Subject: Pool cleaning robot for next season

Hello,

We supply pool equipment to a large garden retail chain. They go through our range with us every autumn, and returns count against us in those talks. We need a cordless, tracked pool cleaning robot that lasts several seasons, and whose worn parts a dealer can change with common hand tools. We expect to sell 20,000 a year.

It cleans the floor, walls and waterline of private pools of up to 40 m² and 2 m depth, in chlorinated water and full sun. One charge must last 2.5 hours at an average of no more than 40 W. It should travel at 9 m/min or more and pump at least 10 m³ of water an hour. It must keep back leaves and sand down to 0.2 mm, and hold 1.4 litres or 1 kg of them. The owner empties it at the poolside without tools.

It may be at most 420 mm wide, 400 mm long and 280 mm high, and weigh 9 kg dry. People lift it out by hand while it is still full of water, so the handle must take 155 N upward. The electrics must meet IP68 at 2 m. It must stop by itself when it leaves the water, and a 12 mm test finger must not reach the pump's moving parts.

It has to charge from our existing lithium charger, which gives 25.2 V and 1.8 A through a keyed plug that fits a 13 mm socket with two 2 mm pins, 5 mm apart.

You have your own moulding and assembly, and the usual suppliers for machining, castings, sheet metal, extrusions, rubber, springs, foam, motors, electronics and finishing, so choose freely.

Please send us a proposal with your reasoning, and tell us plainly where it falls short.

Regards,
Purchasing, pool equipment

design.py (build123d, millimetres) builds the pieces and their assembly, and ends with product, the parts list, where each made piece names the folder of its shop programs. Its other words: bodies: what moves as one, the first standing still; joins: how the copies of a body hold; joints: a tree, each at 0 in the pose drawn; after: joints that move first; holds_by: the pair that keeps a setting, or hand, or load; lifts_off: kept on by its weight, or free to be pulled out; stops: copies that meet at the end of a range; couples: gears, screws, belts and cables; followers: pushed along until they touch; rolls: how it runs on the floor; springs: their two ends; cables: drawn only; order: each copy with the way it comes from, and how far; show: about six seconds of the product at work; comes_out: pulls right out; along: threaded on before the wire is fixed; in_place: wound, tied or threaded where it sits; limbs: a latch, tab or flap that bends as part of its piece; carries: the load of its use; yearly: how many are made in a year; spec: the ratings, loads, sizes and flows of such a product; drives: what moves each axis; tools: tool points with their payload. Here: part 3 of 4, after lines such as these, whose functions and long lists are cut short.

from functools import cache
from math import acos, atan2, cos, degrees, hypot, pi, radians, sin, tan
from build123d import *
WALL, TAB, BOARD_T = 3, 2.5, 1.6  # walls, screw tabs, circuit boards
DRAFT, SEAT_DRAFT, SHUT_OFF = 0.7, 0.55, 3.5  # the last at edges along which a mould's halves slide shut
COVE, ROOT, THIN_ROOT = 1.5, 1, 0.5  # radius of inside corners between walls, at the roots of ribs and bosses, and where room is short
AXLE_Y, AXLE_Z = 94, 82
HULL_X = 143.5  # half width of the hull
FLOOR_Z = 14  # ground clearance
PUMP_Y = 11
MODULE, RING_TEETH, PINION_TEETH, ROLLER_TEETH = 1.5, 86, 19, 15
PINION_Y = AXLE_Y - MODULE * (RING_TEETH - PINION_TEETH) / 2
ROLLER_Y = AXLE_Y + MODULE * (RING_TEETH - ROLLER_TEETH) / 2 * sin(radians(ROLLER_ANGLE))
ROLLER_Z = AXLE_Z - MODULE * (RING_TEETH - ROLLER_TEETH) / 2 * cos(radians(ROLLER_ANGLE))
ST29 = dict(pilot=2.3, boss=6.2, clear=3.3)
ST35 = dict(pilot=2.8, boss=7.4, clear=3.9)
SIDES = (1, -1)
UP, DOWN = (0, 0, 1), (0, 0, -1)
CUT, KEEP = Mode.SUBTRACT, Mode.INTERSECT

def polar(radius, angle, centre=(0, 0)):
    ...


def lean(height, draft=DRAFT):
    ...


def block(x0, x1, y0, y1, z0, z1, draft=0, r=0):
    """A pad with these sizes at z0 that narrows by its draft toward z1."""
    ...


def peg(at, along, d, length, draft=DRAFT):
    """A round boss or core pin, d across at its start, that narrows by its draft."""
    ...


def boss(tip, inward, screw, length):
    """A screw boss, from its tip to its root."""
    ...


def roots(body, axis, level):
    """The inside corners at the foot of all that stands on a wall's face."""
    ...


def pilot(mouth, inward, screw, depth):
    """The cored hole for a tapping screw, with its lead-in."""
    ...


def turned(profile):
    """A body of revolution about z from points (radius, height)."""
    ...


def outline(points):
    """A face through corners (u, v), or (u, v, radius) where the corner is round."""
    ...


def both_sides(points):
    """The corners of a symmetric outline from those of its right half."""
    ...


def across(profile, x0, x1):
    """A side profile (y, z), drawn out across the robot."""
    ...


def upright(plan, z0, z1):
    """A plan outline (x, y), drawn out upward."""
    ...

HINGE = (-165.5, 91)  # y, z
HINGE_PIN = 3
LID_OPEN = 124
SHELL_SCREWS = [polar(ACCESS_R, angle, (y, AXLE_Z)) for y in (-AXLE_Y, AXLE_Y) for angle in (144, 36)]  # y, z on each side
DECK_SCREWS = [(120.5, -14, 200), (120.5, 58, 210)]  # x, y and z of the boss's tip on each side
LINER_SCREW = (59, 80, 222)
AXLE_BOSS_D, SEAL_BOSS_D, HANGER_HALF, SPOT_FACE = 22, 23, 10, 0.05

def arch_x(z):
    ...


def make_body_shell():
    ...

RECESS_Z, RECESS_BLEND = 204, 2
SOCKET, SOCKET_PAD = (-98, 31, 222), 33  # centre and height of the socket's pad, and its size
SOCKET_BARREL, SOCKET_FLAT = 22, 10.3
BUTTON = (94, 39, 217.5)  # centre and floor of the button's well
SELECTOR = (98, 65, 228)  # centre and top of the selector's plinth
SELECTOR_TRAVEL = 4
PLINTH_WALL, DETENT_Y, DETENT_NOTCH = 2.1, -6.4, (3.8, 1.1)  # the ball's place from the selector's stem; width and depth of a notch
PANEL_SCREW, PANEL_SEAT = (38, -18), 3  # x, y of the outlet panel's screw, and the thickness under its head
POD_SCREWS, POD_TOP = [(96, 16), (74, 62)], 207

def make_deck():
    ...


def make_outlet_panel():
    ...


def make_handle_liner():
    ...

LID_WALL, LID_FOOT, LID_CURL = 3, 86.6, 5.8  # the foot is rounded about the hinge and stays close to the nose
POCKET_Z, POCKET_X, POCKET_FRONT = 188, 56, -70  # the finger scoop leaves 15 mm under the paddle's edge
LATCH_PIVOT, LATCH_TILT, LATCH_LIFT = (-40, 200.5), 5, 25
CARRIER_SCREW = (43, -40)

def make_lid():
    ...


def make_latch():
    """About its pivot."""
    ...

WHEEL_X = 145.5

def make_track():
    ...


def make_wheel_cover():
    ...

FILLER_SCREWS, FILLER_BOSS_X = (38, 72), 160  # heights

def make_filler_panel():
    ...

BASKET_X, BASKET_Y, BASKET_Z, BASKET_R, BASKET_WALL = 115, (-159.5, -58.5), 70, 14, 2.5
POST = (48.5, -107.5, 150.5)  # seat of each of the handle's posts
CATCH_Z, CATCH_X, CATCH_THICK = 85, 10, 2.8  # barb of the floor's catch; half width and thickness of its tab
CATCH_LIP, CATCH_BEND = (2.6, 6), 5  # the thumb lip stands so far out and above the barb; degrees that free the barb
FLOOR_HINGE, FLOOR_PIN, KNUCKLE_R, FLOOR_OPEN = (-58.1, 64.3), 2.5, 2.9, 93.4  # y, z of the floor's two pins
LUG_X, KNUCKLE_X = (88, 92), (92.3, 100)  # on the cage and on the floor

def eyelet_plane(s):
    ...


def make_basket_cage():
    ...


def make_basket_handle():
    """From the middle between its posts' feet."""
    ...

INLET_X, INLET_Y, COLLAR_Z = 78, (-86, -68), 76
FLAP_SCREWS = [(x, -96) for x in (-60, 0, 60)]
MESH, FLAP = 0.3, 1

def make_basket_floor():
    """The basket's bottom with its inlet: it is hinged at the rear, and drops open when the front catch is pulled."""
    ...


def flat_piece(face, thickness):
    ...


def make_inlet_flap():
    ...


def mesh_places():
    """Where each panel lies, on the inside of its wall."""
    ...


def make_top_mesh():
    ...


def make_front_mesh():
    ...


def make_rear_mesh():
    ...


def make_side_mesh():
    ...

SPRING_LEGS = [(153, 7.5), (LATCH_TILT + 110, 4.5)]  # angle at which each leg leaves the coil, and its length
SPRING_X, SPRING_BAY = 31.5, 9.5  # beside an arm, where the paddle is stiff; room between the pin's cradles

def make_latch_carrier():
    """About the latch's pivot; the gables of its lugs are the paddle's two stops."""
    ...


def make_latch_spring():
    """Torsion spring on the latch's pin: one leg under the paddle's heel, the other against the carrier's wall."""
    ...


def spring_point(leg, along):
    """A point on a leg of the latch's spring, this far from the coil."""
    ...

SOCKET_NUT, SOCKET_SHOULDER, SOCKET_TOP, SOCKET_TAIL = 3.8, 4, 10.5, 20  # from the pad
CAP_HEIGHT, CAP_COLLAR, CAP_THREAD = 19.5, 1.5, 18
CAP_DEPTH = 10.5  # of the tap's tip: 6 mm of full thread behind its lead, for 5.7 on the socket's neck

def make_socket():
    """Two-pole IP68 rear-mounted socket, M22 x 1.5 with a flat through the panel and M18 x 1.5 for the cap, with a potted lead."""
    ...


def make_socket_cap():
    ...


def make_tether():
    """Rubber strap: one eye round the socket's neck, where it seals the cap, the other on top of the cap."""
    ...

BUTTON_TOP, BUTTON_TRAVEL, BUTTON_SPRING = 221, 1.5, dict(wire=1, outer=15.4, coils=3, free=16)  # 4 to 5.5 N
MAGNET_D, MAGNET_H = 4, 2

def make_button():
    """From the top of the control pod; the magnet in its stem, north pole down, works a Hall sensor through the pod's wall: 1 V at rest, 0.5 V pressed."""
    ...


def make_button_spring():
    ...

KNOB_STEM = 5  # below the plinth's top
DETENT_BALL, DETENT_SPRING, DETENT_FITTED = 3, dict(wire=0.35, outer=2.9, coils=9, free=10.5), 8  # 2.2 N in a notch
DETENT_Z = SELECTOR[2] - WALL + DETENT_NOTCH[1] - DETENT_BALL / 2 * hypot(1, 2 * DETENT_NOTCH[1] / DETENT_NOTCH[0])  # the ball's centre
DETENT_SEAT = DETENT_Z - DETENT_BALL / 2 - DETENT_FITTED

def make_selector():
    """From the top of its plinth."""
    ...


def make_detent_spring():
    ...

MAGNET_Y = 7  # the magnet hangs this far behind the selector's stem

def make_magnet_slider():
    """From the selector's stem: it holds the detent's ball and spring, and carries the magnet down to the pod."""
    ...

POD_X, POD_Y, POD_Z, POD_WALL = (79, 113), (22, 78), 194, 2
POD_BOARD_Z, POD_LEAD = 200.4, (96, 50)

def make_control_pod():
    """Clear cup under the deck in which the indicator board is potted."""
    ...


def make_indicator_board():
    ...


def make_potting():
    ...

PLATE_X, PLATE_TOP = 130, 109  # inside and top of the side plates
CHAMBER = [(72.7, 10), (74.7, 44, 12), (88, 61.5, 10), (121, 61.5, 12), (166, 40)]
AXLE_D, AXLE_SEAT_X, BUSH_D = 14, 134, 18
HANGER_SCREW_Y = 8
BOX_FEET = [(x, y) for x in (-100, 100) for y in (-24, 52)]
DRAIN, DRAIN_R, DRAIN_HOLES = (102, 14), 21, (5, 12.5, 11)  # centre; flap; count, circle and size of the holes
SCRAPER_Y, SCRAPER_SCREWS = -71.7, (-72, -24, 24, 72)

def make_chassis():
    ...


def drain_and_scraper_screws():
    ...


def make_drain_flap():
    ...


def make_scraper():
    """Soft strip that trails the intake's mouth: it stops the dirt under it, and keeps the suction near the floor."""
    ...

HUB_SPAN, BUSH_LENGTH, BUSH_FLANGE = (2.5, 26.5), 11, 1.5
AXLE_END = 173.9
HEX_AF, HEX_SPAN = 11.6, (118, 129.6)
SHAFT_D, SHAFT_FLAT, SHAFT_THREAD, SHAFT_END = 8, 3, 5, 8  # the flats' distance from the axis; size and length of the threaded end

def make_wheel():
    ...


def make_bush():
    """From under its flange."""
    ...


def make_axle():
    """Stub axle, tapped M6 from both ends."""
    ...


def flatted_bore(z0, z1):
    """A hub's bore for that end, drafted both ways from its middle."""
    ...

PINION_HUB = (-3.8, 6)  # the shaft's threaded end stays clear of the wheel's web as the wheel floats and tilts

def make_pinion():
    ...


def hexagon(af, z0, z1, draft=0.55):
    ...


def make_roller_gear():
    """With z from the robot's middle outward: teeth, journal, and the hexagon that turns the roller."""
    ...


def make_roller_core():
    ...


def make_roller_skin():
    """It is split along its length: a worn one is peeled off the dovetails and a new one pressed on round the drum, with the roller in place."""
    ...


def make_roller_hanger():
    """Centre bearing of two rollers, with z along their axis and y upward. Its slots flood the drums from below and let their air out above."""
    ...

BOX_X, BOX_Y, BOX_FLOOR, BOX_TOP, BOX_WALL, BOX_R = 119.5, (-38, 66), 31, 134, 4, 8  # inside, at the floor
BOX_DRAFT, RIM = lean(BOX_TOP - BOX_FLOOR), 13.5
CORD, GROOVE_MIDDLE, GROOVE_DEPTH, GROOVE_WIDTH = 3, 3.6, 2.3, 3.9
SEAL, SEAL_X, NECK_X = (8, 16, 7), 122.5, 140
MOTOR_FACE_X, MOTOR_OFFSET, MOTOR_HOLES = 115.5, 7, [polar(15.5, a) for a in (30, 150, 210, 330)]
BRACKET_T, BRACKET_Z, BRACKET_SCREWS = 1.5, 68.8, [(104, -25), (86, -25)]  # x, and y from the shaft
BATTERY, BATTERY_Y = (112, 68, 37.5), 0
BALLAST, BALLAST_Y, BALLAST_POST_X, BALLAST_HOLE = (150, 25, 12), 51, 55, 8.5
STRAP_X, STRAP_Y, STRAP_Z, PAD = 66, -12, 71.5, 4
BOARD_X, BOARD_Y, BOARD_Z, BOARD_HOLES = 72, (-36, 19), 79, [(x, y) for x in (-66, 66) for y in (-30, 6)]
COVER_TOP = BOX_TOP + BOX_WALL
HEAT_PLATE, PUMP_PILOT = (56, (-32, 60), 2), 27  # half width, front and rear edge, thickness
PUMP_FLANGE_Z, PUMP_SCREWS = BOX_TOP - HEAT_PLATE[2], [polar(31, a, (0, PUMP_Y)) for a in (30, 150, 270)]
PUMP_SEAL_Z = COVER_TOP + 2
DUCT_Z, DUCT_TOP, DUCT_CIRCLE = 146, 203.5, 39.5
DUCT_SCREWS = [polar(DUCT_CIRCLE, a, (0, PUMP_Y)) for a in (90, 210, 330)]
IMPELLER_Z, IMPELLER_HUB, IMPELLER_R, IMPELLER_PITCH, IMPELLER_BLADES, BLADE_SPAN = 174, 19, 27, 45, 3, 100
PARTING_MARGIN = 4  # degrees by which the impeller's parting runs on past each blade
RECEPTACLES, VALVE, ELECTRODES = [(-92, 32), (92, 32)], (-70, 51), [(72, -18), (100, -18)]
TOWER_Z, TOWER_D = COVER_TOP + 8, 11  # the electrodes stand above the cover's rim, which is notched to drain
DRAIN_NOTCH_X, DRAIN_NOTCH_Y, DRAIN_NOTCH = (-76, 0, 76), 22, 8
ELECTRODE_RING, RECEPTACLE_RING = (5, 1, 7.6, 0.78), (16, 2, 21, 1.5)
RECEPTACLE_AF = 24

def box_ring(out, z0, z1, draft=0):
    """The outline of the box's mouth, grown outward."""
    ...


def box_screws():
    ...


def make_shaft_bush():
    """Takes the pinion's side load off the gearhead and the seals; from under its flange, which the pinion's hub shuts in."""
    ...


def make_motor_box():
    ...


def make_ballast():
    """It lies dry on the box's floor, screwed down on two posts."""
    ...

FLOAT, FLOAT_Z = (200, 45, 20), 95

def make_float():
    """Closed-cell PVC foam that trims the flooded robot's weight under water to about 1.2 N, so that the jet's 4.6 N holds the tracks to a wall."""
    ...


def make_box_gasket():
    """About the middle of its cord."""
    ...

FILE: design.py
@cache
def make_box_cover():
    axis, neck_top = (0, PUMP_Y), PUMP_SEAL_Z + 2 * SEAL[2] + 1
    with BuildPart() as cover:
        add(box_ring(RIM, BOX_TOP, COVER_TOP, DRAFT))
        add(box_ring(-0.4, BOX_TOP, BOX_TOP - 3, 6))  # lip that locates it
        with BuildPart(mode=CUT) as inside:
            add(box_ring(-2.6, BOX_TOP - 3, BOX_TOP, 2))
            fillet(inside.edges().group_by(Axis.Z)[-1], ROOT)
        add(box_ring(3.5, COVER_TOP, COVER_TOP + 5, 1) - box_ring(1.1, COVER_TOP, COVER_TOP + 5, -1))
        half = DRAIN_NOTCH / 2
        add([*(block(x - half, x + half, -60, 90, COVER_TOP, COVER_TOP + 5, -3) for x in DRAIN_NOTCH_X), block(-140, 140, DRAIN_NOTCH_Y - half, DRAIN_NOTCH_Y + half, COVER_TOP, COVER_TOP + 5, -3)], mode=CUT)
        add([peg((x, y, TOWER_Z), DOWN, TOWER_D, TOWER_Z - COVER_TOP, -1) for x, y in ELECTRODES])
        add([block(x - 1.2, x + 1.2, BOX_Y[0] - 3, BOX_Y[1] + 3, COVER_TOP, COVER_TOP + 5, 1) for x in (-54, 54)])
        add(peg((*axis, COVER_TOP), UP, SEAL_BOSS_D, neck_top - COVER_TOP))
        add(peg((*axis, BOX_TOP), DOWN, PUMP_PILOT, HEAT_PLATE[2] - 0.3))
        add([boss((x, y, COVER_TOP + 7.5), DOWN, ST29, 7.5) for x, y in PUMP_SCREWS])
        add([boss((x, y, DUCT_Z), DOWN, ST29, DUCT_Z - COVER_TOP) for x, y in DUCT_SCREWS])
        fillet(roots(cover, Axis.Z, COVER_TOP), ROOT)
        flat = RECEPTACLE_AF / 2 + 0.15  # lugs that keep the receptacles from turning
        add([block(x - 6, x + 6, y + s * flat, y + s * (flat + 2.4), COVER_TOP, COVER_TOP + 3, 1) for x, y in RECEPTACLES for s in SIDES])
        add([*(pilot((x, y, BOX_TOP), UP, ST29, 9.5) for x, y in PUMP_SCREWS), *(pilot((x, y, DUCT_Z), DOWN, ST29, 9.5) for x, y in DUCT_SCREWS)], mode=CUT)
        r = SEAL[1] / 2
        add(Pos(*axis) * turned([(0, PUMP_FLANGE_Z), (11.1, PUMP_FLANGE_Z), (11.1, BOX_TOP + 0.6), (4.5, BOX_TOP + 0.6), (4.5, PUMP_SEAL_Z), (r, PUMP_SEAL_Z), (r, neck_top - 0.8), (r + 0.5, neck_top), (0, neck_top)]), mode=CUT)
        holes = [*((p, ST35["clear"]) for p in box_screws()), *((p, 16.2) for p in RECEPTACLES), (VALVE, 12.2)]
        add([peg((x, y, BOX_TOP), UP, d, BOX_WALL, 0) for (x, y), d in holes], mode=CUT)
        add([peg((x, y, TOWER_Z), DOWN, 5.35, TOWER_Z - BOX_TOP, SEAT_DRAFT) for x, y in ELECTRODES], mode=CUT)
        add([peg((x, y, z), DOWN, *ring[2:], 0) for places, z, ring in ((ELECTRODES, TOWER_Z, ELECTRODE_RING), (RECEPTACLES, COVER_TOP, RECEPTACLE_RING)) for x, y in places], mode=CUT)
    return cover.part


def heat_plate_outline():
    half, (front, rear), _ = HEAT_PLATE
    with BuildSketch() as plate:
        add(outline(both_sides([(half, front, 6), (half, rear, 6)])))
        with Locations((0, PUMP_Y)):
            Circle((PUMP_PILOT + 0.5) / 2, mode=CUT)
        with Locations(*PUMP_SCREWS):
            Circle(1.75, mode=CUT)
    return plate.sketch.face()


def make_heat_plate():
    """Spreads the pump motor's 6 W of loss over the box's cover, which the pumped water washes."""
    return flat_piece(heat_plate_outline(), HEAT_PLATE[2])


BRACKET_HALF, BRACKET_TOP, BRACKET_FOOT = 20, 108, (-31, 79)  # foot: its front edge from the shaft, and its inner end


def bracket_holes():
    """Holes of the upright: y from the shaft, height, size."""
    return [(0, AXLE_Z, 12.2), *((y, AXLE_Z + MOTOR_OFFSET + z, 3.4) for y, z in MOTOR_HOLES)]


def motor_bracket(s):
    """With y from the gearmotor's shaft; s is 1 for the right one."""
    x, t, z = MOTOR_FACE_X, BRACKET_T, BRACKET_Z
    with BuildPart() as bracket:
        add(upright([(BRACKET_FOOT[1], BRACKET_FOOT[0], 2), (x - 6, BRACKET_FOOT[0], 2), (x - 6, -BRACKET_HALF, 1), (x - t, -BRACKET_HALF), (x - t, BRACKET_HALF), (BRACKET_FOOT[1], BRACKET_HALF, 2)], z, z + t))
        add(across([(-BRACKET_HALF, z + 2 * t), (BRACKET_HALF, z + 2 * t), (BRACKET_HALF, BRACKET_TOP, 4), (-BRACKET_HALF, BRACKET_TOP, 4)], x, x + t))
        with BuildSketch(Plane.XZ):
            with Locations((x - t, z + 2 * t)):
                Circle(2 * t)
                Circle(t, mode=CUT)
                Rectangle(2 * t, 2 * t, align=(Align.MIN, Align.MAX), mode=KEEP)
        extrude(amount=BRACKET_HALF, both=True)
        add([peg((x, y, height), (1, 0, 0), d, t, 0) for y, height, d in bracket_holes()], mode=CUT)
        add([peg((u, v, z), UP, 3.4, t, 0) for u, v in BRACKET_SCREWS], mode=CUT)
        if s < 0:
            mirror(about=Plane.YZ, mode=Mode.REPLACE)
    return bracket.part


def make_right_bracket():
    return motor_bracket(1)


def make_left_bracket():
    return motor_bracket(-1)


def strap_outline():
    with BuildSketch() as strap:
        RectangleRounded(2 * STRAP_X + 12, 16, 3)
        with GridLocations(2 * STRAP_X, 0, 2, 1):
            Circle(1.7, mode=CUT)
    return strap.sketch.face()


def make_battery_strap():
    return flat_piece(strap_outline(), BRACKET_T)


def pad_outline():
    return outline(both_sides([(50, -8, 2), (50, 8, 2)]))


def make_battery_pad():
    return flat_piece(pad_outline(), PAD)


def make_main_board():
    with BuildPart() as board:
        with BuildSketch():
            with Locations((0, sum(BOARD_Y) / 2)):
                RectangleRounded(2 * BOARD_X, BOARD_Y[1] - BOARD_Y[0], 2)
            with Locations(*BOARD_HOLES):
                Circle(1.6, mode=CUT)
        extrude(amount=BOARD_T)
    return board.part


DUCT_BORE, DUCT_SKIRT = 55, 170
DUCT_SLOTS, DUCT_SLOT = 5, 7.6  # between each two feet; too narrow for a finger


@cache
def make_pump_duct():
    """From its feet, on the impeller's axis."""
    high, waist, r = DUCT_TOP - DUCT_Z, DUCT_SKIRT + 1 - DUCT_Z, DUCT_BORE / 2
    with BuildPart() as duct:
        add(turned([(skirt_r(0) - 2.5, 0), (r + 7.5, 0), (r + 7.4, TAB), (skirt_r(TAB), TAB), (skirt_r(waist), waist), (r + 2.5, high), (r, high), (skirt_r(waist) - 2.5, waist)]))
        for x, y in DUCT_SCREWS:
            with Locations(Rot(0, 0, degrees(atan2(y - PUMP_Y, x)))):
                add(block(r + 1.5, DUCT_CIRCLE + 4.5, -4.5, 4.5, 0, TAB, 0, 1))
                add(peg((DUCT_CIRCLE, 0, 0), UP, ST29["clear"], 3, 0), mode=CUT)
        add(duct_inlets(), mode=CUT)
    return duct.part


def skirt_r(z):
    """Outside of the duct's slotted skirt, which flares toward the feet."""
    return DUCT_BORE / 2 + 2.85 + lean(DUCT_SKIRT + 1 - DUCT_Z - z, SHUT_OFF)


def duct_inlets():
    half, high, r = DUCT_SLOT / 2, DUCT_SKIRT - DUCT_Z, DUCT_BORE / 2
    inlet = across([(-half, -1), (half, -1), (half - 0.3, high, 2), (0.3 - half, high, 2)], r - 2, r + 6) & peg((0, 0, -1), UP, 2 * skirt_r(-1), high + 2, SHUT_OFF)
    return [Rot(0, 0, degrees(atan2(y - PUMP_Y, x)) + 120 * (k + 1) / (DUCT_SLOTS + 1)) * inlet for x, y in DUCT_SCREWS for k in range(DUCT_SLOTS)]


def helicoid(a0, a1, r0, r1, below, above):
    """A solid between two angles along the blade's screw surface; below and above it, or down to a level if below is None."""
    sections = []
    for k in range(7):
        angle = a0 + (a1 - a0) * k / 6
        z = 3 + IMPELLER_PITCH * angle / 360
        low = -30 if below is None else z - below
        sections.append(Wire.make_polygon([(*polar(r, angle), h) for r, h in ((r0, low), (r1, low), (r1, z + above), (r0, z + above))]))
    return Solid.make_loft(sections)


def under_blade():
    """The ramp of steel under a blade: its rim and its high end lean, since the mould's halves slide shut there."""
    end = BLADE_SPAN + PARTING_MARGIN
    crest = Plane((0, 0, 3 + IMPELLER_PITCH * end / 360), z_dir=(*polar(1, end - 90), -lean(1, SHUT_OFF)))
    ramp = helicoid(-PARTING_MARGIN, end + 10, 5.5, IMPELLER_R + 5, None, 0) & peg((0, 0, -1), UP, 2 * IMPELLER_R + 8, IMPELLER_HUB + 1, SHUT_OFF)
    return ramp.split(crest)


@cache
def make_impeller():
    with BuildPart() as impeller:
        add(turned([(0, 0), (7.3, 0), (7.1, IMPELLER_HUB), (0, IMPELLER_HUB)]))
        with PolarLocations(0, IMPELLER_BLADES):
            add(under_blade() & peg((0, 0, 0), UP, 14.7, IMPELLER_HUB, -SEAT_DRAFT))  # here the hub's draft runs the other way
            add(helicoid(0, BLADE_SPAN, 6, IMPELLER_R, 1.1, 1.1))
        add(flatted_bore(0, IMPELLER_HUB), mode=CUT)
    return impeller.part

# ---------------------------------------------------------------- bought units and standard parts


def make_gearmotor():
    """24 V gearmotor, 37 mm, 46:1, with a Hall encoder; its shaft leaves the face along z, 7 mm off the middle."""
    with BuildPart() as motor:
        add(Pos(0, MOTOR_OFFSET) * turned([(0, 0), (17.5, 0), (18.5, -1), (18.5, -27), (17.2, -27), (17.2, -72), (15, -72), (15, -82), (0, -82)]))
        add(peg((0, 0, 0), UP, 12, 6, 0))
        add(peg((0, 0, -12), UP, SHAFT_D + 0.1, 18, 0), mode=CUT)
        add([peg((u, v + MOTOR_OFFSET, 0), DOWN, 3, 6, 0) for u, v in MOTOR_HOLES], mode=CUT)
    return motor.part


def drive_shaft(start, hub, shoulder):
    """An 8 mm stainless shaft, ground where the seals run. Its hub is driven by two flats, and the nut's washer seats on the steel shoulder, so that no plastic is clamped.
    A 20 degree cone, ramps at the flats' ends and a fitting sleeve take it through the seals' lips."""
    r, end = SHAFT_D / 2, SHAFT_THREAD / 2
    with BuildPart() as shaft:
        add(turned([(0, start), (r, start), (r, shoulder - 2), (r - 0.75, shoulder), (end, shoulder), (end, shoulder + SHAFT_END - 0.5), (end - 0.5, shoulder + SHAFT_END), (0, shoulder + SHAFT_END)]))
        with BuildSketch(Plane.XZ):
            add(outline([(SHAFT_FLAT, hub), (r + 0.2, hub - 1.2), (r + 0.2, shoulder), (SHAFT_FLAT, shoulder)]))
            mirror(about=Plane.YZ)
        extrude(amount=r, both=True, mode=CUT)
    return shaft.part


def make_gearmotor_shaft():
    return drive_shaft(-11.9, *(WHEEL_X + v - MOTOR_FACE_X for v in PINION_HUB))


def make_pump_motor():
    """24 V brushless motor on two ball bearings, with its driver inside; from its flange."""
    with BuildPart() as motor:
        add(turned([(4.05, 2), (11, 2), (11, 0), (35, 0), (35, -TAB), (25, -TAB), (25, -35), (23, -37), (0, -37), (0, -25), (4.05, -25)]))
        add([peg((x, y - PUMP_Y, 0), DOWN, 3.4, TAB, 0) for x, y in PUMP_SCREWS], mode=CUT)
    return motor.part


def make_pump_shaft():
    return drive_shaft(-24.9, IMPELLER_Z - PUMP_FLANGE_Z, IMPELLER_Z + IMPELLER_HUB - PUMP_FLANGE_Z)


def make_battery():
    """Twelve 18650 cells, 6S2P, sleeved, with protection board and thermistor."""
    with BuildPart() as pack:
        with BuildSketch(Plane.XZ):
            RectangleRounded(BATTERY[0], BATTERY[2], 9, align=(Align.CENTER, Align.MIN))
        extrude(amount=BATTERY[1] / 2, both=True)
    return pack.part


def make_lip_seal():
    """DIN 3760 AS: its rubber shell is 0.25 over the bore, and its lip 0.6 under the shaft. The room between two seals is packed with silicone grease."""
    bore, outside, high = SEAL[0] / 2, (SEAL[1] + 0.25) / 2, SEAL[2]
    return turned([(outside, 0), (outside, high), (outside - 1.2, high), (outside - 1.4, 1.5), (bore + 1.5, 1.5), (bore + 1.3, high - 1), (bore + 0.6, high - 1), (bore - 0.3, high - 2.2), (bore + 0.5, 0)])


def washer(bore, outside, thickness):
    return turned([(bore / 2, 0), (outside / 2, 0), (outside / 2, thickness), (bore / 2, thickness)])


def pan_screw(d, length, head, high, point=0.15):
    """A pan head screw with a cross recess, from under its head."""
    with BuildPart() as screw:
        add(turned([(0, -length), (d / 2 - point * d / 2, -length), (d / 2, point * d - length), (d / 2, 0), (head / 2, 0), (head / 2, 0.55 * high), (0.33 * head, high), (0, high)]))
        with BuildSketch(Plane.XY.offset(high)):
            Rectangle(0.5 * head, 0.12 * head)
            Rectangle(0.12 * head, 0.5 * head)
        extrude(amount=-0.6 * high, mode=CUT)
    return screw.part


def tapping_screw(d, length):
    return pan_screw(d, length, *{2.9: (5.5, 2.4), 3.5: (6.6, 2.9)}[d], 0.8)


def nut(d, af, high, collar=0.0):
    with BuildPart() as part:
        with BuildSketch():
            RegularPolygon(af / 2, 6, major_radius=False)
        extrude(amount=high)
        if collar:
            add(peg((0, 0, high), UP, af - 0.6, collar, 20))
        add(peg((0, 0, 0), UP, d, high + collar, 0), mode=CUT)
    return part.part


def button_screw(length):
    """ISO 7380, M6."""
    with BuildPart() as screw:
        add(turned([(0, -length), (2.4, -length), (3, 0.6 - length), (3, 0), (5.25, 0), (5.25, 0.5), (4.4, 1.8), (2.6, 3.3), (0, 3.3)]))
        add(hexagon(4, 3.3, 1.2, 0), mode=CUT)
    return screw.part


RECEPTACLE_TAIL, PLUG_AXIS, PLUG_REACH = 11, 25, 31  # behind the panel; height and length of a plug's elbow
A_CODE, T_CODE = (0.7, 1), (1.4, -1)  # half width and side of the key: the pod's plug doesn't enter the charger's receptacle, nor the other way round


def m12_key(code, play, top):
    half, side = code
    return block(-half - play, half + play, side * (3.2 - play), side * 4.5, 5, top)


def make_receptacle(code):
    """M12 panel receptacle to IEC 61076-2-101 or -111, with M16 x 1.5 behind its hexagon and potted leads."""
    with BuildPart() as receptacle:
        add(turned([(0, -RECEPTACLE_TAIL), (8, -RECEPTACLE_TAIL), (8, 4), (6, 4), (6, 13.5), (5.5, 14), (4.2, 14), (4.2, 5), (0, 5)]))
        add(nut(16, RECEPTACLE_AF, 4))
        add(m12_key(code, 0, 13))
    return receptacle.part


def make_plug(code):
    """Its angled, overmoulded mate, in the receptacle's coordinates; the lead leaves along y."""
    with BuildPart() as plug:
        add(turned([(0, 5), (4.1, 5), (4.1, 14), (6, 14), (6, 6), (7.3, 6), (7.3, 17), (5.5, 17), (5.5, PLUG_AXIS + 4), (4, PLUG_AXIS + 5.5), (0, PLUG_AXIS + 5.5)]))
        add(peg((0, 0, PLUG_AXIS), (0, 1, 0), 10, PLUG_REACH, 3))
        add(m12_key(code, 0.1, 13.5), mode=CUT)
    return plug.part


def o_ring(ring):
    return Solid.make_torus((ring[0] + ring[1]) / 2, ring[1] / 2)


def make_air_valve():
    with BuildPart() as valve:
        add(turned([(0, -10), (6, -10), (6, 4), (4.5, 4), (4.5, 12), (3.5, 13), (0, 13)]))
        add(nut(12, 17, 4))
    return valve.part


def dowel(length, d=HINGE_PIN):
    r = d / 2
    return turned([(0, 0), (r - 0.3, 0), (r, 0.3), (r, length - 0.3), (r - 0.3, length), (0, length)])


def make_eyelet():
    return turned([(3, -1.8), (4.48, -1.8), (4.48, 0.6), (3.4, 0.6), (3, 0.2)])


# ---------------------------------------------------------------- where things stand


def at(point, along=UP):
    return Plane(point, z_dir=along).location


def side_frame(s, y, x=0.0, z=AXLE_Z, turn=0.0):
    """On the right (1) or left (-1) side, with z outward and y upward."""
    return Plane((s * x, y, z), x_dir=(0, s, 0), z_dir=(s, 0, 0)).location * Rot(0, 0, turn)


def plate_x(z):
    """The inside of a side plate."""
    return PLATE_X + 0.4 - lean(120 - z, SEAT_DRAFT)


def wheel_turn(s, end):
    """The wheels' teeth stand between the track's lugs."""
    return 75 if s * end > 0 else 100


def mesh_turn(s, end, y, z, teeth):
    """How a gear at y, z stands to mesh with the ring gear of that wheel."""
    way = degrees(atan2(z - AXLE_Z, s * (y - end * AXLE_Y)))
    return way + (wheel_turn(s, end) - way) * RING_TEETH / teeth


CORNERS = [(1, 1), (1, -1), (-1, 1), (-1, -1)]  # side and end: right rear, right front, left rear, left front
WHEELS = [side_frame(s, e * AXLE_Y, WHEEL_X, turn=wheel_turn(s, e)) for s, e in CORNERS]
ROLLERS = [side_frame(s, e * ROLLER_Y, 0, ROLLER_Z, mesh_turn(s, e, e * ROLLER_Y, ROLLER_Z, ROLLER_TEETH)) for s, e in CORNERS]
PINIONS = [side_frame(s, PINION_Y, turn=mesh_turn(s, 1, PINION_Y, AXLE_Z, PINION_TEETH)) for s in SIDES]
OPEN = Pos(0, *HINGE) * Rot(LID_OPEN, 0, 0) * Pos(0, -HINGE[0], -HINGE[1])
LATCH = OPEN * Pos(0, *LATCH_PIVOT)
BOX_REAR = Plane((0, BOX_Y[1] + BOX_DRAFT + BOX_WALL - lean(BOX_TOP - GROOVE_DEPTH - FLOAT_Z), FLOAT_Z), x_dir=(1, 0, 0), z_dir=(0, 1, -lean(1)))
BATTERY_TOP = BOX_FLOOR + BATTERY[2]
SELECTOR_FOOT = (SELECTOR[0], SELECTOR[1], SELECTOR[2] - KNOB_STEM)
DETENT = (SELECTOR[0], SELECTOR[1] + DETENT_Y)
CHARGER_PORT, POD_PORT = ((x, y, COVER_TOP) for x, y in RECEPTACLES)
BALLAST_TOP = BOX_FLOOR + BALLAST[2]
CAP_Z = SOCKET[2] + SOCKET_SHOULDER + 0.8  # the cap squeezes the tether's eye by a fifth
TETHER_TURN = 215

# Plugs on the main board
PLUGS = {"battery": (-52, -29), "charger": (-52, -12), "left motor": (-48, 12), "right motor": (48, 12), "pump": (34, -29), "electrodes": (52, -29), "pod": (52, -10)}

if __name__ == "__main__":
    short, medium, slim, long = tapping_screw(2.9, 6.5), tapping_screw(2.9, 9.5), tapping_screw(2.9, 13), tapping_screw(3.5, 13)
    bush, seal, flap_washer, axle_screw = make_bush(), make_lip_seal(), washer(3.2, 10, 1), button_screw(16)
    lock_nut, hub_washer, magnet = nut(5, 8, 4.7, 1.5), washer(5.3, 10, 1), peg((0, 0, 0), UP, MAGNET_D, MAGNET_H, 0)
    face_screw, axle, gearmotor, gearmotor_shaft = pan_screw(3, 6, 5.6, 2.4), make_axle(), make_gearmotor(), make_gearmotor_shaft()
    meshes = mesh_places()
    assembly = Compound(children=[
        Location() * make_chassis(),  # Chassis-1
        Location() * make_body_shell(),  # Body shell-1
        *[at((s * (arch_x(z) - SPOT_FACE), y, z), (s, 0, 0)) * long for s in SIDES for y, z in SHELL_SCREWS],  # Shell screw
        *[Location((s * DRAIN[0], DRAIN[1], FLOOR_Z - FLAP)) * make_drain_flap() for s in SIDES],  # Drain flap
        *[Location((s * DRAIN[0], DRAIN[1], FLOOR_Z - FLAP - 1)) * flap_washer for s in SIDES],  # Drain washer
        Location((0, SCRAPER_Y, FLOOR_Z)) * make_scraper(),  # Scraper-1
        *[at((x, y, FLOOR_Z - 2), DOWN) * medium for x, y in drain_and_scraper_screws()],  # Floor screw

        *[side_frame(s, 0, WHEEL_X) * make_track() for s in SIDES],  # Track
        *[place * make_wheel() for place in WHEELS],  # Wheel
        *[place * make_wheel_cover() for place in WHEELS],  # Wheel cover
        *[place * Pos(0, 0, HUB_SPAN[1]) * bush for place in WHEELS],  # Outer bush
        *[place * at((0, 0, HUB_SPAN[0]), DOWN) * bush for place in WHEELS],  # Inner bush
        *[side_frame(s, e * AXLE_Y, AXLE_SEAT_X) * axle for s, e in CORNERS],  # Axle
        *[at((s * plate_x(AXLE_Z), e * AXLE_Y, AXLE_Z), (-s, 0, 0)) * washer(6.4, 12, 1.6) for s, e in CORNERS],  # Axle washer
        *[at((s * (plate_x(AXLE_Z) - 1.6), e * AXLE_Y, AXLE_Z), (-s, 0, 0)) * axle_screw for s, e in CORNERS],  # Axle screw
        *[side_frame(s, e * AXLE_Y, AXLE_END) * washer(6.4, 18, 1.6) for s, e in CORNERS],  # Wheel washer
        *[side_frame(s, e * AXLE_Y, AXLE_END + 1.6) * axle_screw for s, e in CORNERS],  # Wheel screw
        *[side_frame(s, 0) * make_filler_panel() for s in SIDES],  # Filler panel
        *[at((s * plate_x(z), 0, z), (-s, 0, 0)) * tapping_screw(3.5, 38) for s in SIDES for z in FILLER_SCREWS],  # Filler screw

        *[place * make_roller_core() for place in ROLLERS],  # Roller core
        *[place * make_roller_skin() for place in ROLLERS],  # Roller skin
        *[place * make_roller_gear() for place in ROLLERS],  # Roller gear
        *[place * Pos(0, 0, HEX_SPAN[0] + 3) * long for place in ROLLERS],  # Roller screw
        *[side_frame(s, e * ROLLER_Y, HULL_X, ROLLER_Z) * bush for s, e in CORNERS],  # Roller bush
        *[side_frame(1, e * ROLLER_Y, 0, ROLLER_Z) * make_roller_hanger() for e in SIDES],  # Roller hanger
        *[Location((0, e * ROLLER_Y + s * HANGER_SCREW_Y, CHAMBER[2][1] + WALL)) * medium for e in SIDES for s in SIDES],  # Hanger screw

        Location() * make_motor_box(),  # Motor box-1
        BOX_REAR.location * make_float(),  # Float-1
        *[at((x, y, FLOOR_Z), DOWN) * long for x, y in BOX_FEET],  # Box foot screw
        *[side_frame(s, PINION_Y, SEAL_X + k * SEAL[2]) * seal for s in SIDES for k in range(2)],  # Drive seal
        *[side_frame(s, PINION_Y, NECK_X) * make_shaft_bush() for s in SIDES],  # Shaft bush
        *[side_frame(s, PINION_Y, MOTOR_FACE_X) * gearmotor for s in SIDES],  # Gearmotor
        *[place * Pos(0, 0, MOTOR_FACE_X) * gearmotor_shaft for place in PINIONS],  # Gearmotor shaft
        Location((0, PINION_Y, 0)) * make_right_bracket(),  # Right bracket-1
        Location((0, PINION_Y, 0)) * make_left_bracket(),  # Left bracket-1
        *[side_frame(s, PINION_Y, MOTOR_FACE_X + BRACKET_T) * Pos(u, v + MOTOR_OFFSET) * face_screw for s in SIDES for u, v in MOTOR_HOLES],  # Gearmotor screw
        *[Location((s * x, PINION_Y + y, BRACKET_Z + BRACKET_T)) * medium for s in SIDES for x, y in BRACKET_SCREWS],  # Bracket screw
        *[place * Pos(0, 0, WHEEL_X) * make_pinion() for place in PINIONS],  # Pinion
        *[place * Pos(0, 0, WHEEL_X + PINION_HUB[1]) * hub_washer for place in PINIONS],  # Pinion washer
        *[place * Pos(0, 0, WHEEL_X + PINION_HUB[1] + 1) * lock_nut for place in PINIONS],  # Pinion nut
        Location((0, BATTERY_Y, BOX_FLOOR)) * make_battery(),  # Battery-1
        Location((0, BALLAST_Y, BOX_FLOOR)) * make_ballast(),  # Ballast-1
        *[Location((s * BALLAST_POST_X, BALLAST_Y, BALLAST_TOP)) * washer(3.2, 12, 1) for s in SIDES],  # Ballast washer
        *[Location((s * BALLAST_POST_X, BALLAST_Y, BALLAST_TOP + 1)) * medium for s in SIDES],  # Ballast screw
        Location((0, BALLAST_Y, BALLAST_TOP)) * block(-30, 30, -10, 10, 0, 8, 0, 4),  # Desiccant-1
        Location((0, STRAP_Y, BATTERY_TOP)) * make_battery_pad(),  # Battery pad-1
        Location((0, STRAP_Y, STRAP_Z)) * make_battery_strap(),  # Battery strap-1
        *[Location((s * STRAP_X, STRAP_Y, STRAP_Z + BRACKET_T)) * medium for s in SIDES],  # Strap screw
        Location((0, 0, BOARD_Z)) * make_main_board(),  # Main board-1
        *[Location((x, y, BOARD_Z + BOARD_T)) * medium for x, y in BOARD_HOLES],  # Board screw
        Location((0, sum(BOX_Y) / 2, BOX_TOP - GROOVE_DEPTH + CORD / 2)) * make_box_gasket(),  # Box gasket-1
        Location() * make_box_cover(),  # Box cover-1
        *[Location((x, y, COVER_TOP)) * long for x, y in box_screws()],  # Cover screw
        *[Location((x, y, COVER_TOP - RECEPTACLE_RING[3] / 2)) * o_ring(RECEPTACLE_RING) for x, y in RECEPTACLES],  # Receptacle seal
        Location(POD_PORT) * make_receptacle(A_CODE),  # Receptacle-1
        Location(CHARGER_PORT) * make_receptacle(T_CODE),  # Charger receptacle-1
        *[at((x, y, BOX_TOP), DOWN) * nut(16, 19, 5) for x, y in RECEPTACLES],  # Receptacle nut
        Location(POD_PORT) * make_plug(A_CODE),  # Plug-1
        Location(CHARGER_PORT) * make_plug(T_CODE),  # Charger plug-1
        Location((*VALVE, COVER_TOP)) * make_air_valve(),  # Air valve-1
        at((*VALVE, BOX_TOP), DOWN) * nut(12, 18, 6),  # Valve nut-1
        *[Location((x, y, TOWER_Z - ELECTRODE_RING[3] / 2)) * o_ring(ELECTRODE_RING) for x, y in ELECTRODES],  # Electrode seal
        *[Location((x, y, TOWER_Z)) * pan_screw(5, 20, 9.5, 3.7) for x, y in ELECTRODES],  # Electrode
        *[at((x, y, BOX_TOP), DOWN) * washer(5.3, 10, 0.8) for x, y in ELECTRODES],  # Ring terminal
        *[at((x, y, BOX_TOP - 0.8), DOWN) * lock_nut for x, y in ELECTRODES],  # Electrode nut
        *[Location((0, PUMP_Y, PUMP_SEAL_Z + k * SEAL[2])) * seal for k in range(2)],  # Pump seal
        Location((0, 0, PUMP_FLANGE_Z)) * make_heat_plate(),  # Heat plate-1
        Location((0, PUMP_Y, PUMP_FLANGE_Z)) * make_pump_motor(),  # Pump motor-1
        Location((0, PUMP_Y, PUMP_FLANGE_Z)) * make_pump_shaft(),  # Pump shaft-1
        *[at((x, y, PUMP_FLANGE_Z - TAB), DOWN) * slim for x, y in PUMP_SCREWS],  # Pump screw
        Location((0, PUMP_Y, IMPELLER_Z)) * make_impeller(),  # Impeller-1
        Location((0, PUMP_Y, IMPELLER_Z + IMPELLER_HUB)) * hub_washer,  # Impeller washer-1
        Location((0, PUMP_Y, IMPELLER_Z + IMPELLER_HUB + 1)) * lock_nut,  # Impeller nut-1
        Location((0, PUMP_Y, DUCT_Z)) * make_pump_duct(),  # Pump duct-1
        *[Location((x, y, DUCT_Z + TAB)) * medium for x, y in DUCT_SCREWS],  # Duct screw

        Location() * make_deck(),  # Deck-1
        *[at((s * x, y, z - WALL), DOWN) * long for x, y, z in DECK_SCREWS for s in SIDES],  # Deck screw
        Location() * make_outlet_panel(),  # Outlet panel-1
        Location((*PANEL_SCREW, RECESS_Z + PANEL_SEAT)) * medium,  # Panel screw-1
        Location() * make_handle_liner(),  # Handle liner-1
        *[at((s * LINER_SCREW[0], LINER_SCREW[1], LINER_SCREW[2] - TAB - WALL), DOWN) * slim for s in SIDES],  # Liner screw
        Location(SOCKET) * make_socket(),  # Charging socket-1
        Location(SOCKET, 30) * nut(SOCKET_BARREL, 27, SOCKET_NUT),  # Socket nut-1
        Location((*SOCKET[:2], SOCKET[2] + SOCKET_SHOULDER), TETHER_TURN) * make_tether(),  # Tether-1
        Location((*SOCKET[:2], CAP_Z)) * make_socket_cap(),  # Socket cap-1
        Location((*SOCKET[:2], CAP_Z + CAP_HEIGHT + CAP_COLLAR)) * washer(3.2, 7, 0.5),  # Tether washer-1
        Location((*SOCKET[:2], CAP_Z + CAP_HEIGHT + CAP_COLLAR + 0.5)) * short,  # Tether screw-1
        Location((*BUTTON[:2], POD_TOP)) * make_button(),  # Button-1
        Location((*BUTTON[:2], POD_TOP)) * make_button_spring(),  # Button spring-1
        Location((*BUTTON[:2], POD_TOP + 2.3)) * magnet,  # Magnet-1
        Location(SELECTOR) * make_selector(),  # Selector-1
        Location((*DETENT, DETENT_SEAT)) * make_detent_spring(),  # Detent spring-1
        Location((*DETENT, DETENT_Z)) * Solid.make_sphere(DETENT_BALL / 2),  # Detent ball-1
        Location(SELECTOR_FOOT) * make_magnet_slider(),  # Magnet slider-1
        Location((SELECTOR[0], SELECTOR[1] + MAGNET_Y, POD_TOP + 0.9)) * magnet,  # Magnet-2
        Location(SELECTOR_FOOT) * at((0, 0, -2), DOWN) * medium,  # Selector screw-1
        Location() * make_control_pod(),  # Control pod-1
        Location((sum(POD_X) / 2, sum(POD_Y) / 2, POD_BOARD_Z)) * make_indicator_board(),  # Indicator board-1
        Location() * make_potting(),  # Potting-1
        *[at((x, y, POD_TOP - TAB), DOWN) * medium for x, y in POD_SCREWS],  # Pod screw

        OPEN * make_lid(),  # Lid-1
        *[at((s * (HULL_X - 0.3), *HINGE), (-s, 0, 0)) * dowel(24) for s in SIDES],  # Hinge pin
        LATCH * make_latch_carrier(),  # Latch carrier-1
        *[OPEN * at((s * CARRIER_SCREW[0], CARRIER_SCREW[1], POCKET_Z - LID_WALL), DOWN) * medium for s in SIDES],  # Carrier screw
        LATCH * make_latch(),  # Latch-1
        LATCH * at((-55, 0, 0), (1, 0, 0)) * dowel(110),  # Latch pin-1
        LATCH * Pos(SPRING_X, 0, 0) * make_latch_spring(),  # Latch spring-1

        Location() * make_basket_cage(),  # Basket cage-1
        meshes["top"][0] * make_top_mesh(),  # Top mesh-1
        meshes["front"][0] * make_front_mesh(),  # Front mesh-1
        meshes["rear"][0] * make_rear_mesh(),  # Rear mesh-1
        *[place * make_side_mesh() for place in meshes["side"]],  # Side mesh
        *[eyelet_plane(s).location * make_eyelet() for s in SIDES],  # Eyelet
        Location((0, *POST[1:])) * make_basket_handle(),  # Basket handle-1
        *[at((s * POST[0], POST[1], POST[2] - TAB), DOWN) * long for s in SIDES],  # Handle screw
        Location() * make_basket_floor(),  # Basket floor-1
        *[at((s * LUG_X[0], *FLOOR_HINGE), (s, 0, 0)) * dowel(KNUCKLE_X[1] - LUG_X[0], FLOOR_PIN) for s in SIDES],  # Floor pin
        Location((0, 0, COLLAR_Z)) * make_inlet_flap(),  # Inlet flap-1
        *[Location((x, y, COLLAR_Z + FLAP)) * flap_washer for x, y in FLAP_SCREWS],  # Flap washer
        *[Location((x, y, COLLAR_Z + FLAP + 1)) * medium for x, y in FLAP_SCREWS],  # Flap screw
    ])


# ---------------------------------------------------------------- the product


def made(folder, material, finish, **more):
    return {"folder": folder, "material": material, "finish": finish, **more}


def stainless(name, **more):
    return {"bought": name, "material": "stainless steel 316", "finish": "stainless steel", **more}


def copies(name, numbers):
    return [f"{name}-{k}" for k in (range(1, numbers + 1) if isinstance(numbers, int) else numbers)]


def put(names, way=UP, travel=40, **more):
    return {"put": [names] if isinstance(names, str) else names, "from": list(way), "travel": travel, **more}


def sideways(name, count, travel=40, outward=1):
    """The first half of the copies from the right, the second from the left."""
    half = count // 2
    return [put(copies(name, range(1 + k * half, 1 + (k + 1) * half)), (s * outward, 0, 0), travel) for k, s in enumerate(SIDES)]


def opened(point):
    return list((OPEN * Pos(point)).position)


def lid_way(way):
    return list(Vector(way).rotate(Axis.X, LID_OPEN))


def thread(d, pitch, z0, z1, male=True, xy=(0, 0)):
    return {"male": male, "d": d, "pitch": pitch, "from": [*xy, z0], "to": [*xy, z1]}


def lead(d, *points, finish="black rubber"):
    return {"d": d, "finish": finish, "through": [["hull", list(point), list(way)] for point, way in points]}


def plug(name, aside=0.0):
    return (PLUGS[name][0] + aside, PLUGS[name][1], BOARD_Z + 9), DOWN


def service_loop(receptacle):
    """A deck lead's slack behind its plug."""
    (x, y), z = receptacle, COVER_TOP + PLUG_AXIS
    out = 1 if x > 0 else -1
    return ((x + out * 24, y + 44, z + 14), (0, 1, 0)), ((x + out * 12, y + 58, z + 7), (-out, 0, -0.58)), ((x, y + 44, z), (0, -1, 0)), ((x, y + PLUG_REACH, z), (0, -1, 0))


BLACK, DARK, ORANGE, WHITE = "#1c1c1e plastic", "#3a3a3d plastic", "#f7931e plastic", "#f2f2f5 plastic"
GEARMOTOR = "DC gear motor 37 mm 24 V 8 W, 46:1, 130 rpm, 0.41 N m, with Hall encoder and an 8 mm shaft to order"
PUMP_MOTOR = "brushless motor 50 mm 24 V 28 W, 0.095 N m, with a built-in driver that holds 2800 rpm down to 18 V, and an 8 mm shaft to order"
LIP_SEAL = {"bought": "radial shaft seal 8x16x7 NBR for water, 0.5 bar, with grit lip and stainless spring, greased", "material": "rubber NBR", "finish": "black rubber", "grams": 2}
DRIVE_END, PUMP_END = WHEEL_X + PINION_HUB[1] - MOTOR_FACE_X, IMPELLER_Z + IMPELLER_HUB - PUMP_FLANGE_Z
NAMES = ["right rear", "right front", "left rear", "left front"]
WHEEL_JOINTS = ["right track", "right front wheel", "left track", "left front wheel"]
SPRING_TIPS = [opened(Vector(SPRING_X, *LATCH_PIVOT) + spring_point(k, length)) for k, (_, length) in enumerate(SPRING_LEGS)]
M12_KINDS = ("A-coded, 8-pole, 2 A", "T-coded, 4-pole, 12 A")  # for the pod and for the charger
CATCH_ROOT = [0, BASKET_Y[0] - CATCH_THICK, BASKET_Z]
BASKET_LIFT = 200
X = [1, 0, 0]

product = {
    "name": "Cordless tracked pool cleaning robot",
    "yearly": 20000,
    "pieces": {
        "Chassis": made("chassis", "ASA", BLACK),
        "Body shell": made("body_shell", "ASA", "#3f4b4f plastic"),
        "Deck": made("deck", "ASA", BLACK),
        "Outlet panel": made("outlet_panel", "ASA", "#28282b plastic"),
        "Handle liner": made("handle_liner", "ASA", ORANGE),
        "Lid": made("lid", "ASA", BLACK),
        "Latch": made("latch", "acetal (POM)", ORANGE),
        "Latch carrier": made("latch_carrier", "ASA", BLACK),
        "Track": made("track", "rubber EPDM", "black rubber"),
        "Wheel": made("wheel", "PP-GF30", BLACK),
        "Wheel cover": made("wheel_cover", "ASA", DARK),
        "Filler panel": made("filler_panel", "ASA", DARK),
        **{name: made("bush", "acetal (POM)", WHITE) for name in ("Outer bush", "Inner bush", "Roller bush")},
        "Shaft bush": made("shaft_bush", "acetal (POM)", WHITE),
        "Axle": made("axle", "stainless steel 316", "stainless steel"),
        "Pinion": made("pinion", "acetal (POM)", WHITE),
        "Roller gear": made("roller_gear", "acetal (POM)", WHITE),
        "Roller core": made("roller_core", "ABS", BLACK),
        "Roller skin": made("roller_skin", "TPE", "#303033 plastic"),
        "Roller hanger": made("roller_hanger", "acetal (POM)", BLACK),
        "Ballast": made("ballast", "mild steel S235", "zinc steel"),
        "Float": made("float", "foam", "dark grey plastic"),
        "Drain flap": made("drain_flap", "silicone", "black rubber"),
        "Scraper": made("scraper", "TPE", "black rubber"),
        "Motor box": made("motor_box", "PC-ABS", BLACK),
        "Box cover": made("box_cover", "PC-ABS", BLACK),
        "Box gasket": made("box_gasket", "silicone", "#c8502c plastic"),
        "Right bracket": made("right_bracket", "galvanised steel DX51D", "zinc steel"),
        "Left bracket": made("left_bracket", "galvanised steel DX51D", "zinc steel"),
        "Heat plate": made("heat_plate", "aluminium 5052-H32", "aluminium"),
        "Battery strap": made("battery_strap", "galvanised steel DX51D", "zinc steel"),
        "Battery pad": made("battery_pad", "foam", "dark grey plastic"),
        "Main board": made("main_board", "FR4", "green"),
        "Indicator board": made("indicator_board", "FR4", "green"),
        "Impeller": made("impeller", "PP-GF30", BLACK),
        "Pump duct": made("pump_duct", "ABS", BLACK),
        "Socket cap": made("socket_cap", "PP", BLACK, threads=[thread(CAP_THREAD, 1.5, 0, CAP_DEPTH, False)]),
        "Tether": made("tether", "rubber EPDM", "black rubber"),
        "Button": made("button", "PC", "#dcdcd8 plastic"),
        "Button spring": made("button_spring", "stainless steel 304", "stainless steel"),
        "Latch spring": made("latch_spring", "stainless spring steel 301", "stainless steel"),
        "Selector": made("selector", "ASA", BLACK),
        "Detent spring": made("detent_spring", "stainless steel 304", "stainless steel"),
        "Magnet slider": made("magnet_slider", "ABS", BLACK),
        "Control pod": made("control_pod", "PC", "clear"),
        "Basket cage": made("basket_cage", "PP", WHITE),
        "Basket floor": made("basket_floor", "PP", WHITE),
        "Basket handle": made("basket_handle", "PP", WHITE),
        "Inlet flap": made("inlet_flap", "silicone", "black rubber"),
        **{f"{name} mesh": made(f"{name.lower()}_mesh", "fabric", "#c9ced8 plastic") for name in ("Top", "Front", "Rear", "Side")},

        "Gearmotor": {"bought": GEARMOTOR, "finish": "zinc steel", "grams": 290, "threads": [thread(3, 0.5, 0, -6, False, (u, v + MOTOR_OFFSET)) for u, v in MOTOR_HOLES]},
        "Gearmotor shaft": stainless(GEARMOTOR, grams=20, threads=[thread(SHAFT_THREAD, 0.8, DRIVE_END, DRIVE_END + SHAFT_END)]),
        "Pump motor": {"bought": PUMP_MOTOR, "finish": "aluminium", "grams": 310},
        "Pump shaft": stainless(PUMP_MOTOR, grams=36, threads=[thread(SHAFT_THREAD, 0.8, PUMP_END, PUMP_END + SHAFT_END)]),
        "Battery": {"bought": "lithium-ion battery pack 6S2P 21.6 V 6000 mAh with protection board and thermistor", "finish": "blue plastic", "grams": 590},
        "Desiccant": {"bought": "silica gel sachet 10 g, self-adhesive", "finish": "white plastic", "grams": 10},
        "Drive seal": LIP_SEAL,
        "Pump seal": LIP_SEAL,
        **{name: {"bought": f"panel receptacle M12 IP68, {kind}, with potted leads", "material": "PA6", "finish": BLACK, "grams": 10, "threads": [thread(16, 1.5, 0, -RECEPTACLE_TAIL), thread(12, 1, 4, 14)]}
           for name, kind in zip(("Receptacle", "Charger receptacle"), M12_KINDS)},
        **{name: {"bought": f"angled plug M12 IP68, {kind}, overmoulded on its lead", "material": "PA6", "finish": BLACK, "grams": 9, "threads": [thread(12, 1, 6, 14, False)]}
           for name, kind in zip(("Plug", "Charger plug"), M12_KINDS)},
        "Air valve": {"bought": "pressure relief valve M12x1.5 with seal, opens outward at 0.4 bar, with a port for the leak test", "material": "brass C360", "finish": "brass", "grams": 20, "threads": [thread(12, 1.5, 0, -10)]},
        "Charging socket": {"bought": "two-pole keyed panel socket IP68 M22, rear-mounted, 30 V 5 A, with potted lead", "material": "PA6", "finish": BLACK, "grams": 14,
                            "threads": [thread(SOCKET_BARREL, 1.5, -WALL, SOCKET_SHOULDER), thread(CAP_THREAD, 1.5, SOCKET_SHOULDER, SOCKET_TOP)]},
        **{f"{name} nut": {"bought": f"lock nut M{d}x1.5, polyamide", "material": "PA6", "finish": BLACK, "grams": 1, "threads": [thread(d, 1.5, 0, high, False)]}
           for name, d, high in (("Socket", SOCKET_BARREL, SOCKET_NUT), ("Receptacle", 16, 5))},
        "Potting": {"bought": "clear polyurethane potting resin", "material": "resin", "finish": "clear", "grams": 12},
        "Magnet": {"bought": f"neodymium disc magnet {MAGNET_D}x{MAGNET_H}, epoxy coated", "finish": "black paint", "grams": 0.2},
        **{f"{name} seal": {"bought": f"ORING {ring[0]}x{ring[1]}", "material": "rubber EPDM", "finish": "black rubber"} for name, ring in (("Electrode", ELECTRODE_RING), ("Receptacle", RECEPTACLE_RING))},
        "Ring terminal": {"bought": "ring terminal M5, tinned", "material": "copper", "finish": "tin", "grams": 0.4},
        "Detent ball": stainless(f"BALL {DETENT_BALL}"),
        "Floor pin": stainless("grooved pin ISO 8741 2.5x12", grams=0.5),
        "Latch pin": stainless("knurled pin 3x110", grams=6),
        "Hinge pin": stainless("grooved pin ISO 8741 3x24", grams=1.3),
        "Eyelet": stainless("knurled press-in eyelet 9x2.4", grams=0.6),
        "Electrode": stainless("ISO7045 M5x20"),
        "Valve nut": {"bought": "ISO4035 M12x1.5"},
        **{f"{name} nut": stainless("ISO7040 M5") for name in ("Electrode", "Pinion", "Impeller")},

        **{f"{name} washer": stainless("ISO7089 M5") for name in ("Pinion", "Impeller")},
        "Ballast washer": stainless("large washer 3.2x12x1", grams=0.8),
        "Axle washer": stainless("ISO7089 M6"),
        "Wheel washer": stainless("large washer ISO 7093 M6, 18 across", grams=2.8),
        **{name: stainless("large washer 3.2x10x1", grams=0.6) for name in ("Drain washer", "Flap washer")},
        **{name: stainless("ISO7380 M6x16 with locking patch") for name in ("Axle screw", "Wheel screw")},
        "Filler screw": stainless("TAPPING 3.5x38"),
        "Gearmotor screw": stainless("ISO7045 M3x6 with locking patch"),
        **{f"{name} screw": stainless("TAPPING 3.5x13") for name in ("Shell", "Roller", "Box foot", "Cover", "Deck", "Handle")},
        **{f"{name} screw": stainless("TAPPING 2.9x9.5") for name in ("Floor", "Hanger", "Bracket", "Strap", "Board", "Duct", "Ballast", "Selector", "Pod", "Carrier", "Flap", "Panel")},
        **{f"{name} screw": stainless("TAPPING 2.9x13") for name in ("Pump", "Liner")},
        "Tether washer": stainless("ISO7089 M3"),
        "Tether screw": stainless("TAPPING 2.9x6.5"),
    },
    "bodies": {
        "hull": ["Chassis-1"],
        **{f"{name} wheel": [f"{piece}-{k}" for piece in ("Wheel", "Wheel cover", "Outer bush", "Inner bush")] for k, name in enumerate(NAMES, 1)},
        **{f"{name} roller": [f"Roller {piece}-{k}" for piece in ("core", "skin", "gear", "screw")] for k, name in enumerate(NAMES, 1)},
        **{f"{name} pinion": [f"{piece}-{k}" for piece in ("Gearmotor shaft", "Pinion", "Pinion washer", "Pinion nut")] for k, name in enumerate(("right", "left"), 1)},
        "impeller": ["Pump shaft-1", "Impeller-1", "Impeller washer-1", "Impeller nut-1"],
        "lid": ["Lid-1", "Latch carrier-1", "Latch pin-1", "Latch spring-1", *copies("Carrier screw", 2)],
        "latch": ["Latch-1"],
        "button": ["Button-1", "Magnet-1"],
        "selector": ["Selector-1", "Magnet slider-1", "Magnet-2", "Selector screw-1", "Detent spring-1"],
        "detent": ["Detent ball-1"],
        "basket": ["Basket cage-1", "Top mesh-1", "Front mesh-1", "Rear mesh-1", *copies("Side mesh", 2), *copies("Eyelet", 2), "Basket handle-1", *copies("Handle screw", 2)],
        "basket floor": ["Basket floor-1", *copies("Floor pin", 2), "Inlet flap-1", *copies("Flap washer", 3), *copies("Flap screw", 3)],
    },
    "joins": [
        *([f"{piece}-{k}", f"Wheel-{k}", how] for k in range(1, 5) for piece, how in (("Outer bush", "press"), ("Inner bush", "press"), ("Wheel cover", "snap"))),
        *([f"Roller bush-{k}", "Chassis-1", "press"] for k in range(1, 5)),
        *([f"Roller skin-{k}", f"Roller core-{k}", "press"] for k in range(1, 5)),
        *([name, "Motor box-1", "press"] for name in (*copies("Drive seal", 4), *copies("Shaft bush", 2))),
        *([name, "Box cover-1", "press"] for name in copies("Pump seal", 2)),
        *([name, "Body shell-1", "press"] for name in copies("Hinge pin", 2)),
        *([name, "Basket cage-1", "press"] for name in copies("Eyelet", 2)),
        *(["Basket cage-1", name, "overmould"] for name in ("Top mesh-1", "Front mesh-1", "Rear mesh-1", *copies("Side mesh", 2))),
        *([name, "Basket floor-1", "press"] for name in copies("Floor pin", 2)),
        ["Outlet panel-1", "Deck-1", "snap"],
        ["Latch pin-1", "Latch carrier-1", "press"],
        ["Magnet-1", "Button-1", "glue"],
        ["Magnet-2", "Magnet slider-1", "glue"],
        ["Battery pad-1", "Battery strap-1", "glue"],
        ["Float-1", "Motor box-1", "glue"],
        ["Desiccant-1", "Ballast-1", "glue"],
        ["Potting-1", "Control pod-1", "glue"],
        ["Potting-1", "Indicator board-1", "glue"],
    ],
    "joints": [
        *({"name": joint, "type": "hinge", "on": "hull", "moves": f"{name} wheel", "at": [s * WHEEL_X, e * AXLE_Y, AXLE_Z], "axis": X} for joint, name, (s, e) in zip(WHEEL_JOINTS, NAMES, CORNERS)),
        *({"name": f"{name} roller", "type": "hinge", "on": "hull", "moves": f"{name} roller", "at": [s * PLATE_X, e * ROLLER_Y, ROLLER_Z], "axis": X} for name, (s, e) in zip(NAMES, CORNERS)),
        *({"name": f"{name} pinion", "type": "hinge", "on": "hull", "moves": f"{name} pinion", "at": [s * MOTOR_FACE_X, PINION_Y, AXLE_Z], "axis": X} for name, s in zip(("right", "left"), SIDES)),
        {"name": "impeller", "type": "hinge", "on": "hull", "moves": "impeller", "at": [0, PUMP_Y, PUMP_FLANGE_Z], "axis": [0, 0, -1]},
        {"name": "lid", "type": "hinge", "on": "hull", "moves": "lid", "at": [0, *HINGE], "axis": X, "range": [-LID_OPEN, 0], "after": {"latch": LATCH_LIFT}, "holds_by": "hand"},
        {"name": "latch", "type": "hinge", "on": "lid", "moves": "latch", "at": opened((0, *LATCH_PIVOT)), "axis": [-1, 0, 0], "range": [0, LATCH_LIFT]},
        {"name": "button", "type": "slide", "on": "hull", "moves": "button", "at": [*BUTTON], "axis": [0, 0, -1], "range": [0, BUTTON_TRAVEL]},
        {"name": "selector", "type": "slide", "on": "hull", "moves": "selector", "at": [*SELECTOR], "axis": X, "range": [-SELECTOR_TRAVEL, SELECTOR_TRAVEL], "holds_by": ["Detent ball-1", "Deck-1"]},
        {"name": "detent", "type": "slide", "on": "selector", "moves": "detent", "at": [*DETENT, DETENT_Z], "axis": [0, 0, -1], "range": [0, DETENT_NOTCH[1]]},
        {"name": "basket", "type": "slide", "on": "hull", "moves": "basket", "at": [0, POST[1], BASKET_Z], "axis": [0, 0, 1], "range": [0, BASKET_LIFT], "comes_out": True, "lifts_off": True},
        {"name": "basket floor", "type": "hinge", "on": "basket", "moves": "basket floor", "at": [0, *FLOOR_HINGE], "axis": X, "range": [0, FLOOR_OPEN],
         "after": {"basket": BASKET_LIFT, "catch": CATCH_BEND}, "holds_by": ["Basket floor-1", "Basket cage-1"]},
    ],
    "limbs": [{"name": "catch", "of": "Basket floor-1", "box": [[-CATCH_X - 1, BASKET_Y[0] - 8, BASKET_Z], [CATCH_X + 1, BASKET_Y[0], CATCH_Z + 8]], "at": CATCH_ROOT, "axis": X, "range": [0, CATCH_BEND], "after": {"basket": BASKET_LIFT}}],
    "followers": [{"joint": "detent", "between": ["Detent ball-1", "Deck-1"], "toward": -1}],
    "stops": [
        *({"joint": "lid", "at": value, "between": ["Lid-1", "Body shell-1"]} for value in (0, -LID_OPEN)),
        *({"joint": "latch", "at": value, "between": ["Latch-1", "Latch carrier-1"]} for value in (0, LATCH_LIFT)),
        {"joint": "button", "at": 0, "between": ["Button-1", "Deck-1"]},
        {"joint": "button", "at": BUTTON_TRAVEL, "between": ["Button-1", "Control pod-1"]},
        *({"joint": "selector", "at": s * SELECTOR_TRAVEL, "between": ["Selector-1", "Deck-1"]} for s in SIDES),
        {"joint": "basket", "at": 0, "between": ["Basket floor-1", "Chassis-1"]},
        *({"joint": "basket floor", "at": value, "between": ["Basket floor-1", "Basket cage-1"]} for value in (0, FLOOR_OPEN)),
    ],
    "couples": [
        *({"follows": f"{name} pinion", "drive": f"{name} track", "ratio": RING_TEETH / PINION_TEETH, "between": [f"Pinion-{k}", f"Wheel-{2 * k - 1}"]} for k, name in enumerate(("right", "left"), 1)),
        *({"follows": f"{name} front wheel", "drive": f"{name} track", "between": [f"Wheel-{2 * k}", f"Wheel-{2 * k - 1}"], "belt": f"Track-{k}"} for k, name in enumerate(("right", "left"), 1)),
        *({"follows": f"{name} roller", "drive": joint, "ratio": RING_TEETH / ROLLER_TEETH, "between": [f"Roller gear-{k}", f"Wheel-{k}"]} for k, (name, joint) in enumerate(zip(NAMES, WHEEL_JOINTS), 1)),
    ],
    # 130 rpm and 0.41 N m at the pinion give 28.7 rpm and 1.6 N m at the wheel, and 13.4 m/min on the track, which the controller holds to 10.
    "drives": [
        *({"joint": f"{name} track", "by": [f"Gearmotor-{k}", f"Gearmotor shaft-{k}"], "rated": 1.6, "peak": 3.7, "speed": 172} for k, name in enumerate(("right", "left"), 1)),
        {"joint": "impeller", "by": ["Pump motor-1", "Pump shaft-1"], "rated": 0.095, "peak": 0.2, "speed": 2800 * 6},
    ],
    "tools": [{"on": "Basket floor-1", "at": [0, POST[1], BASKET_Z + 20], "payload_kg": 1}],
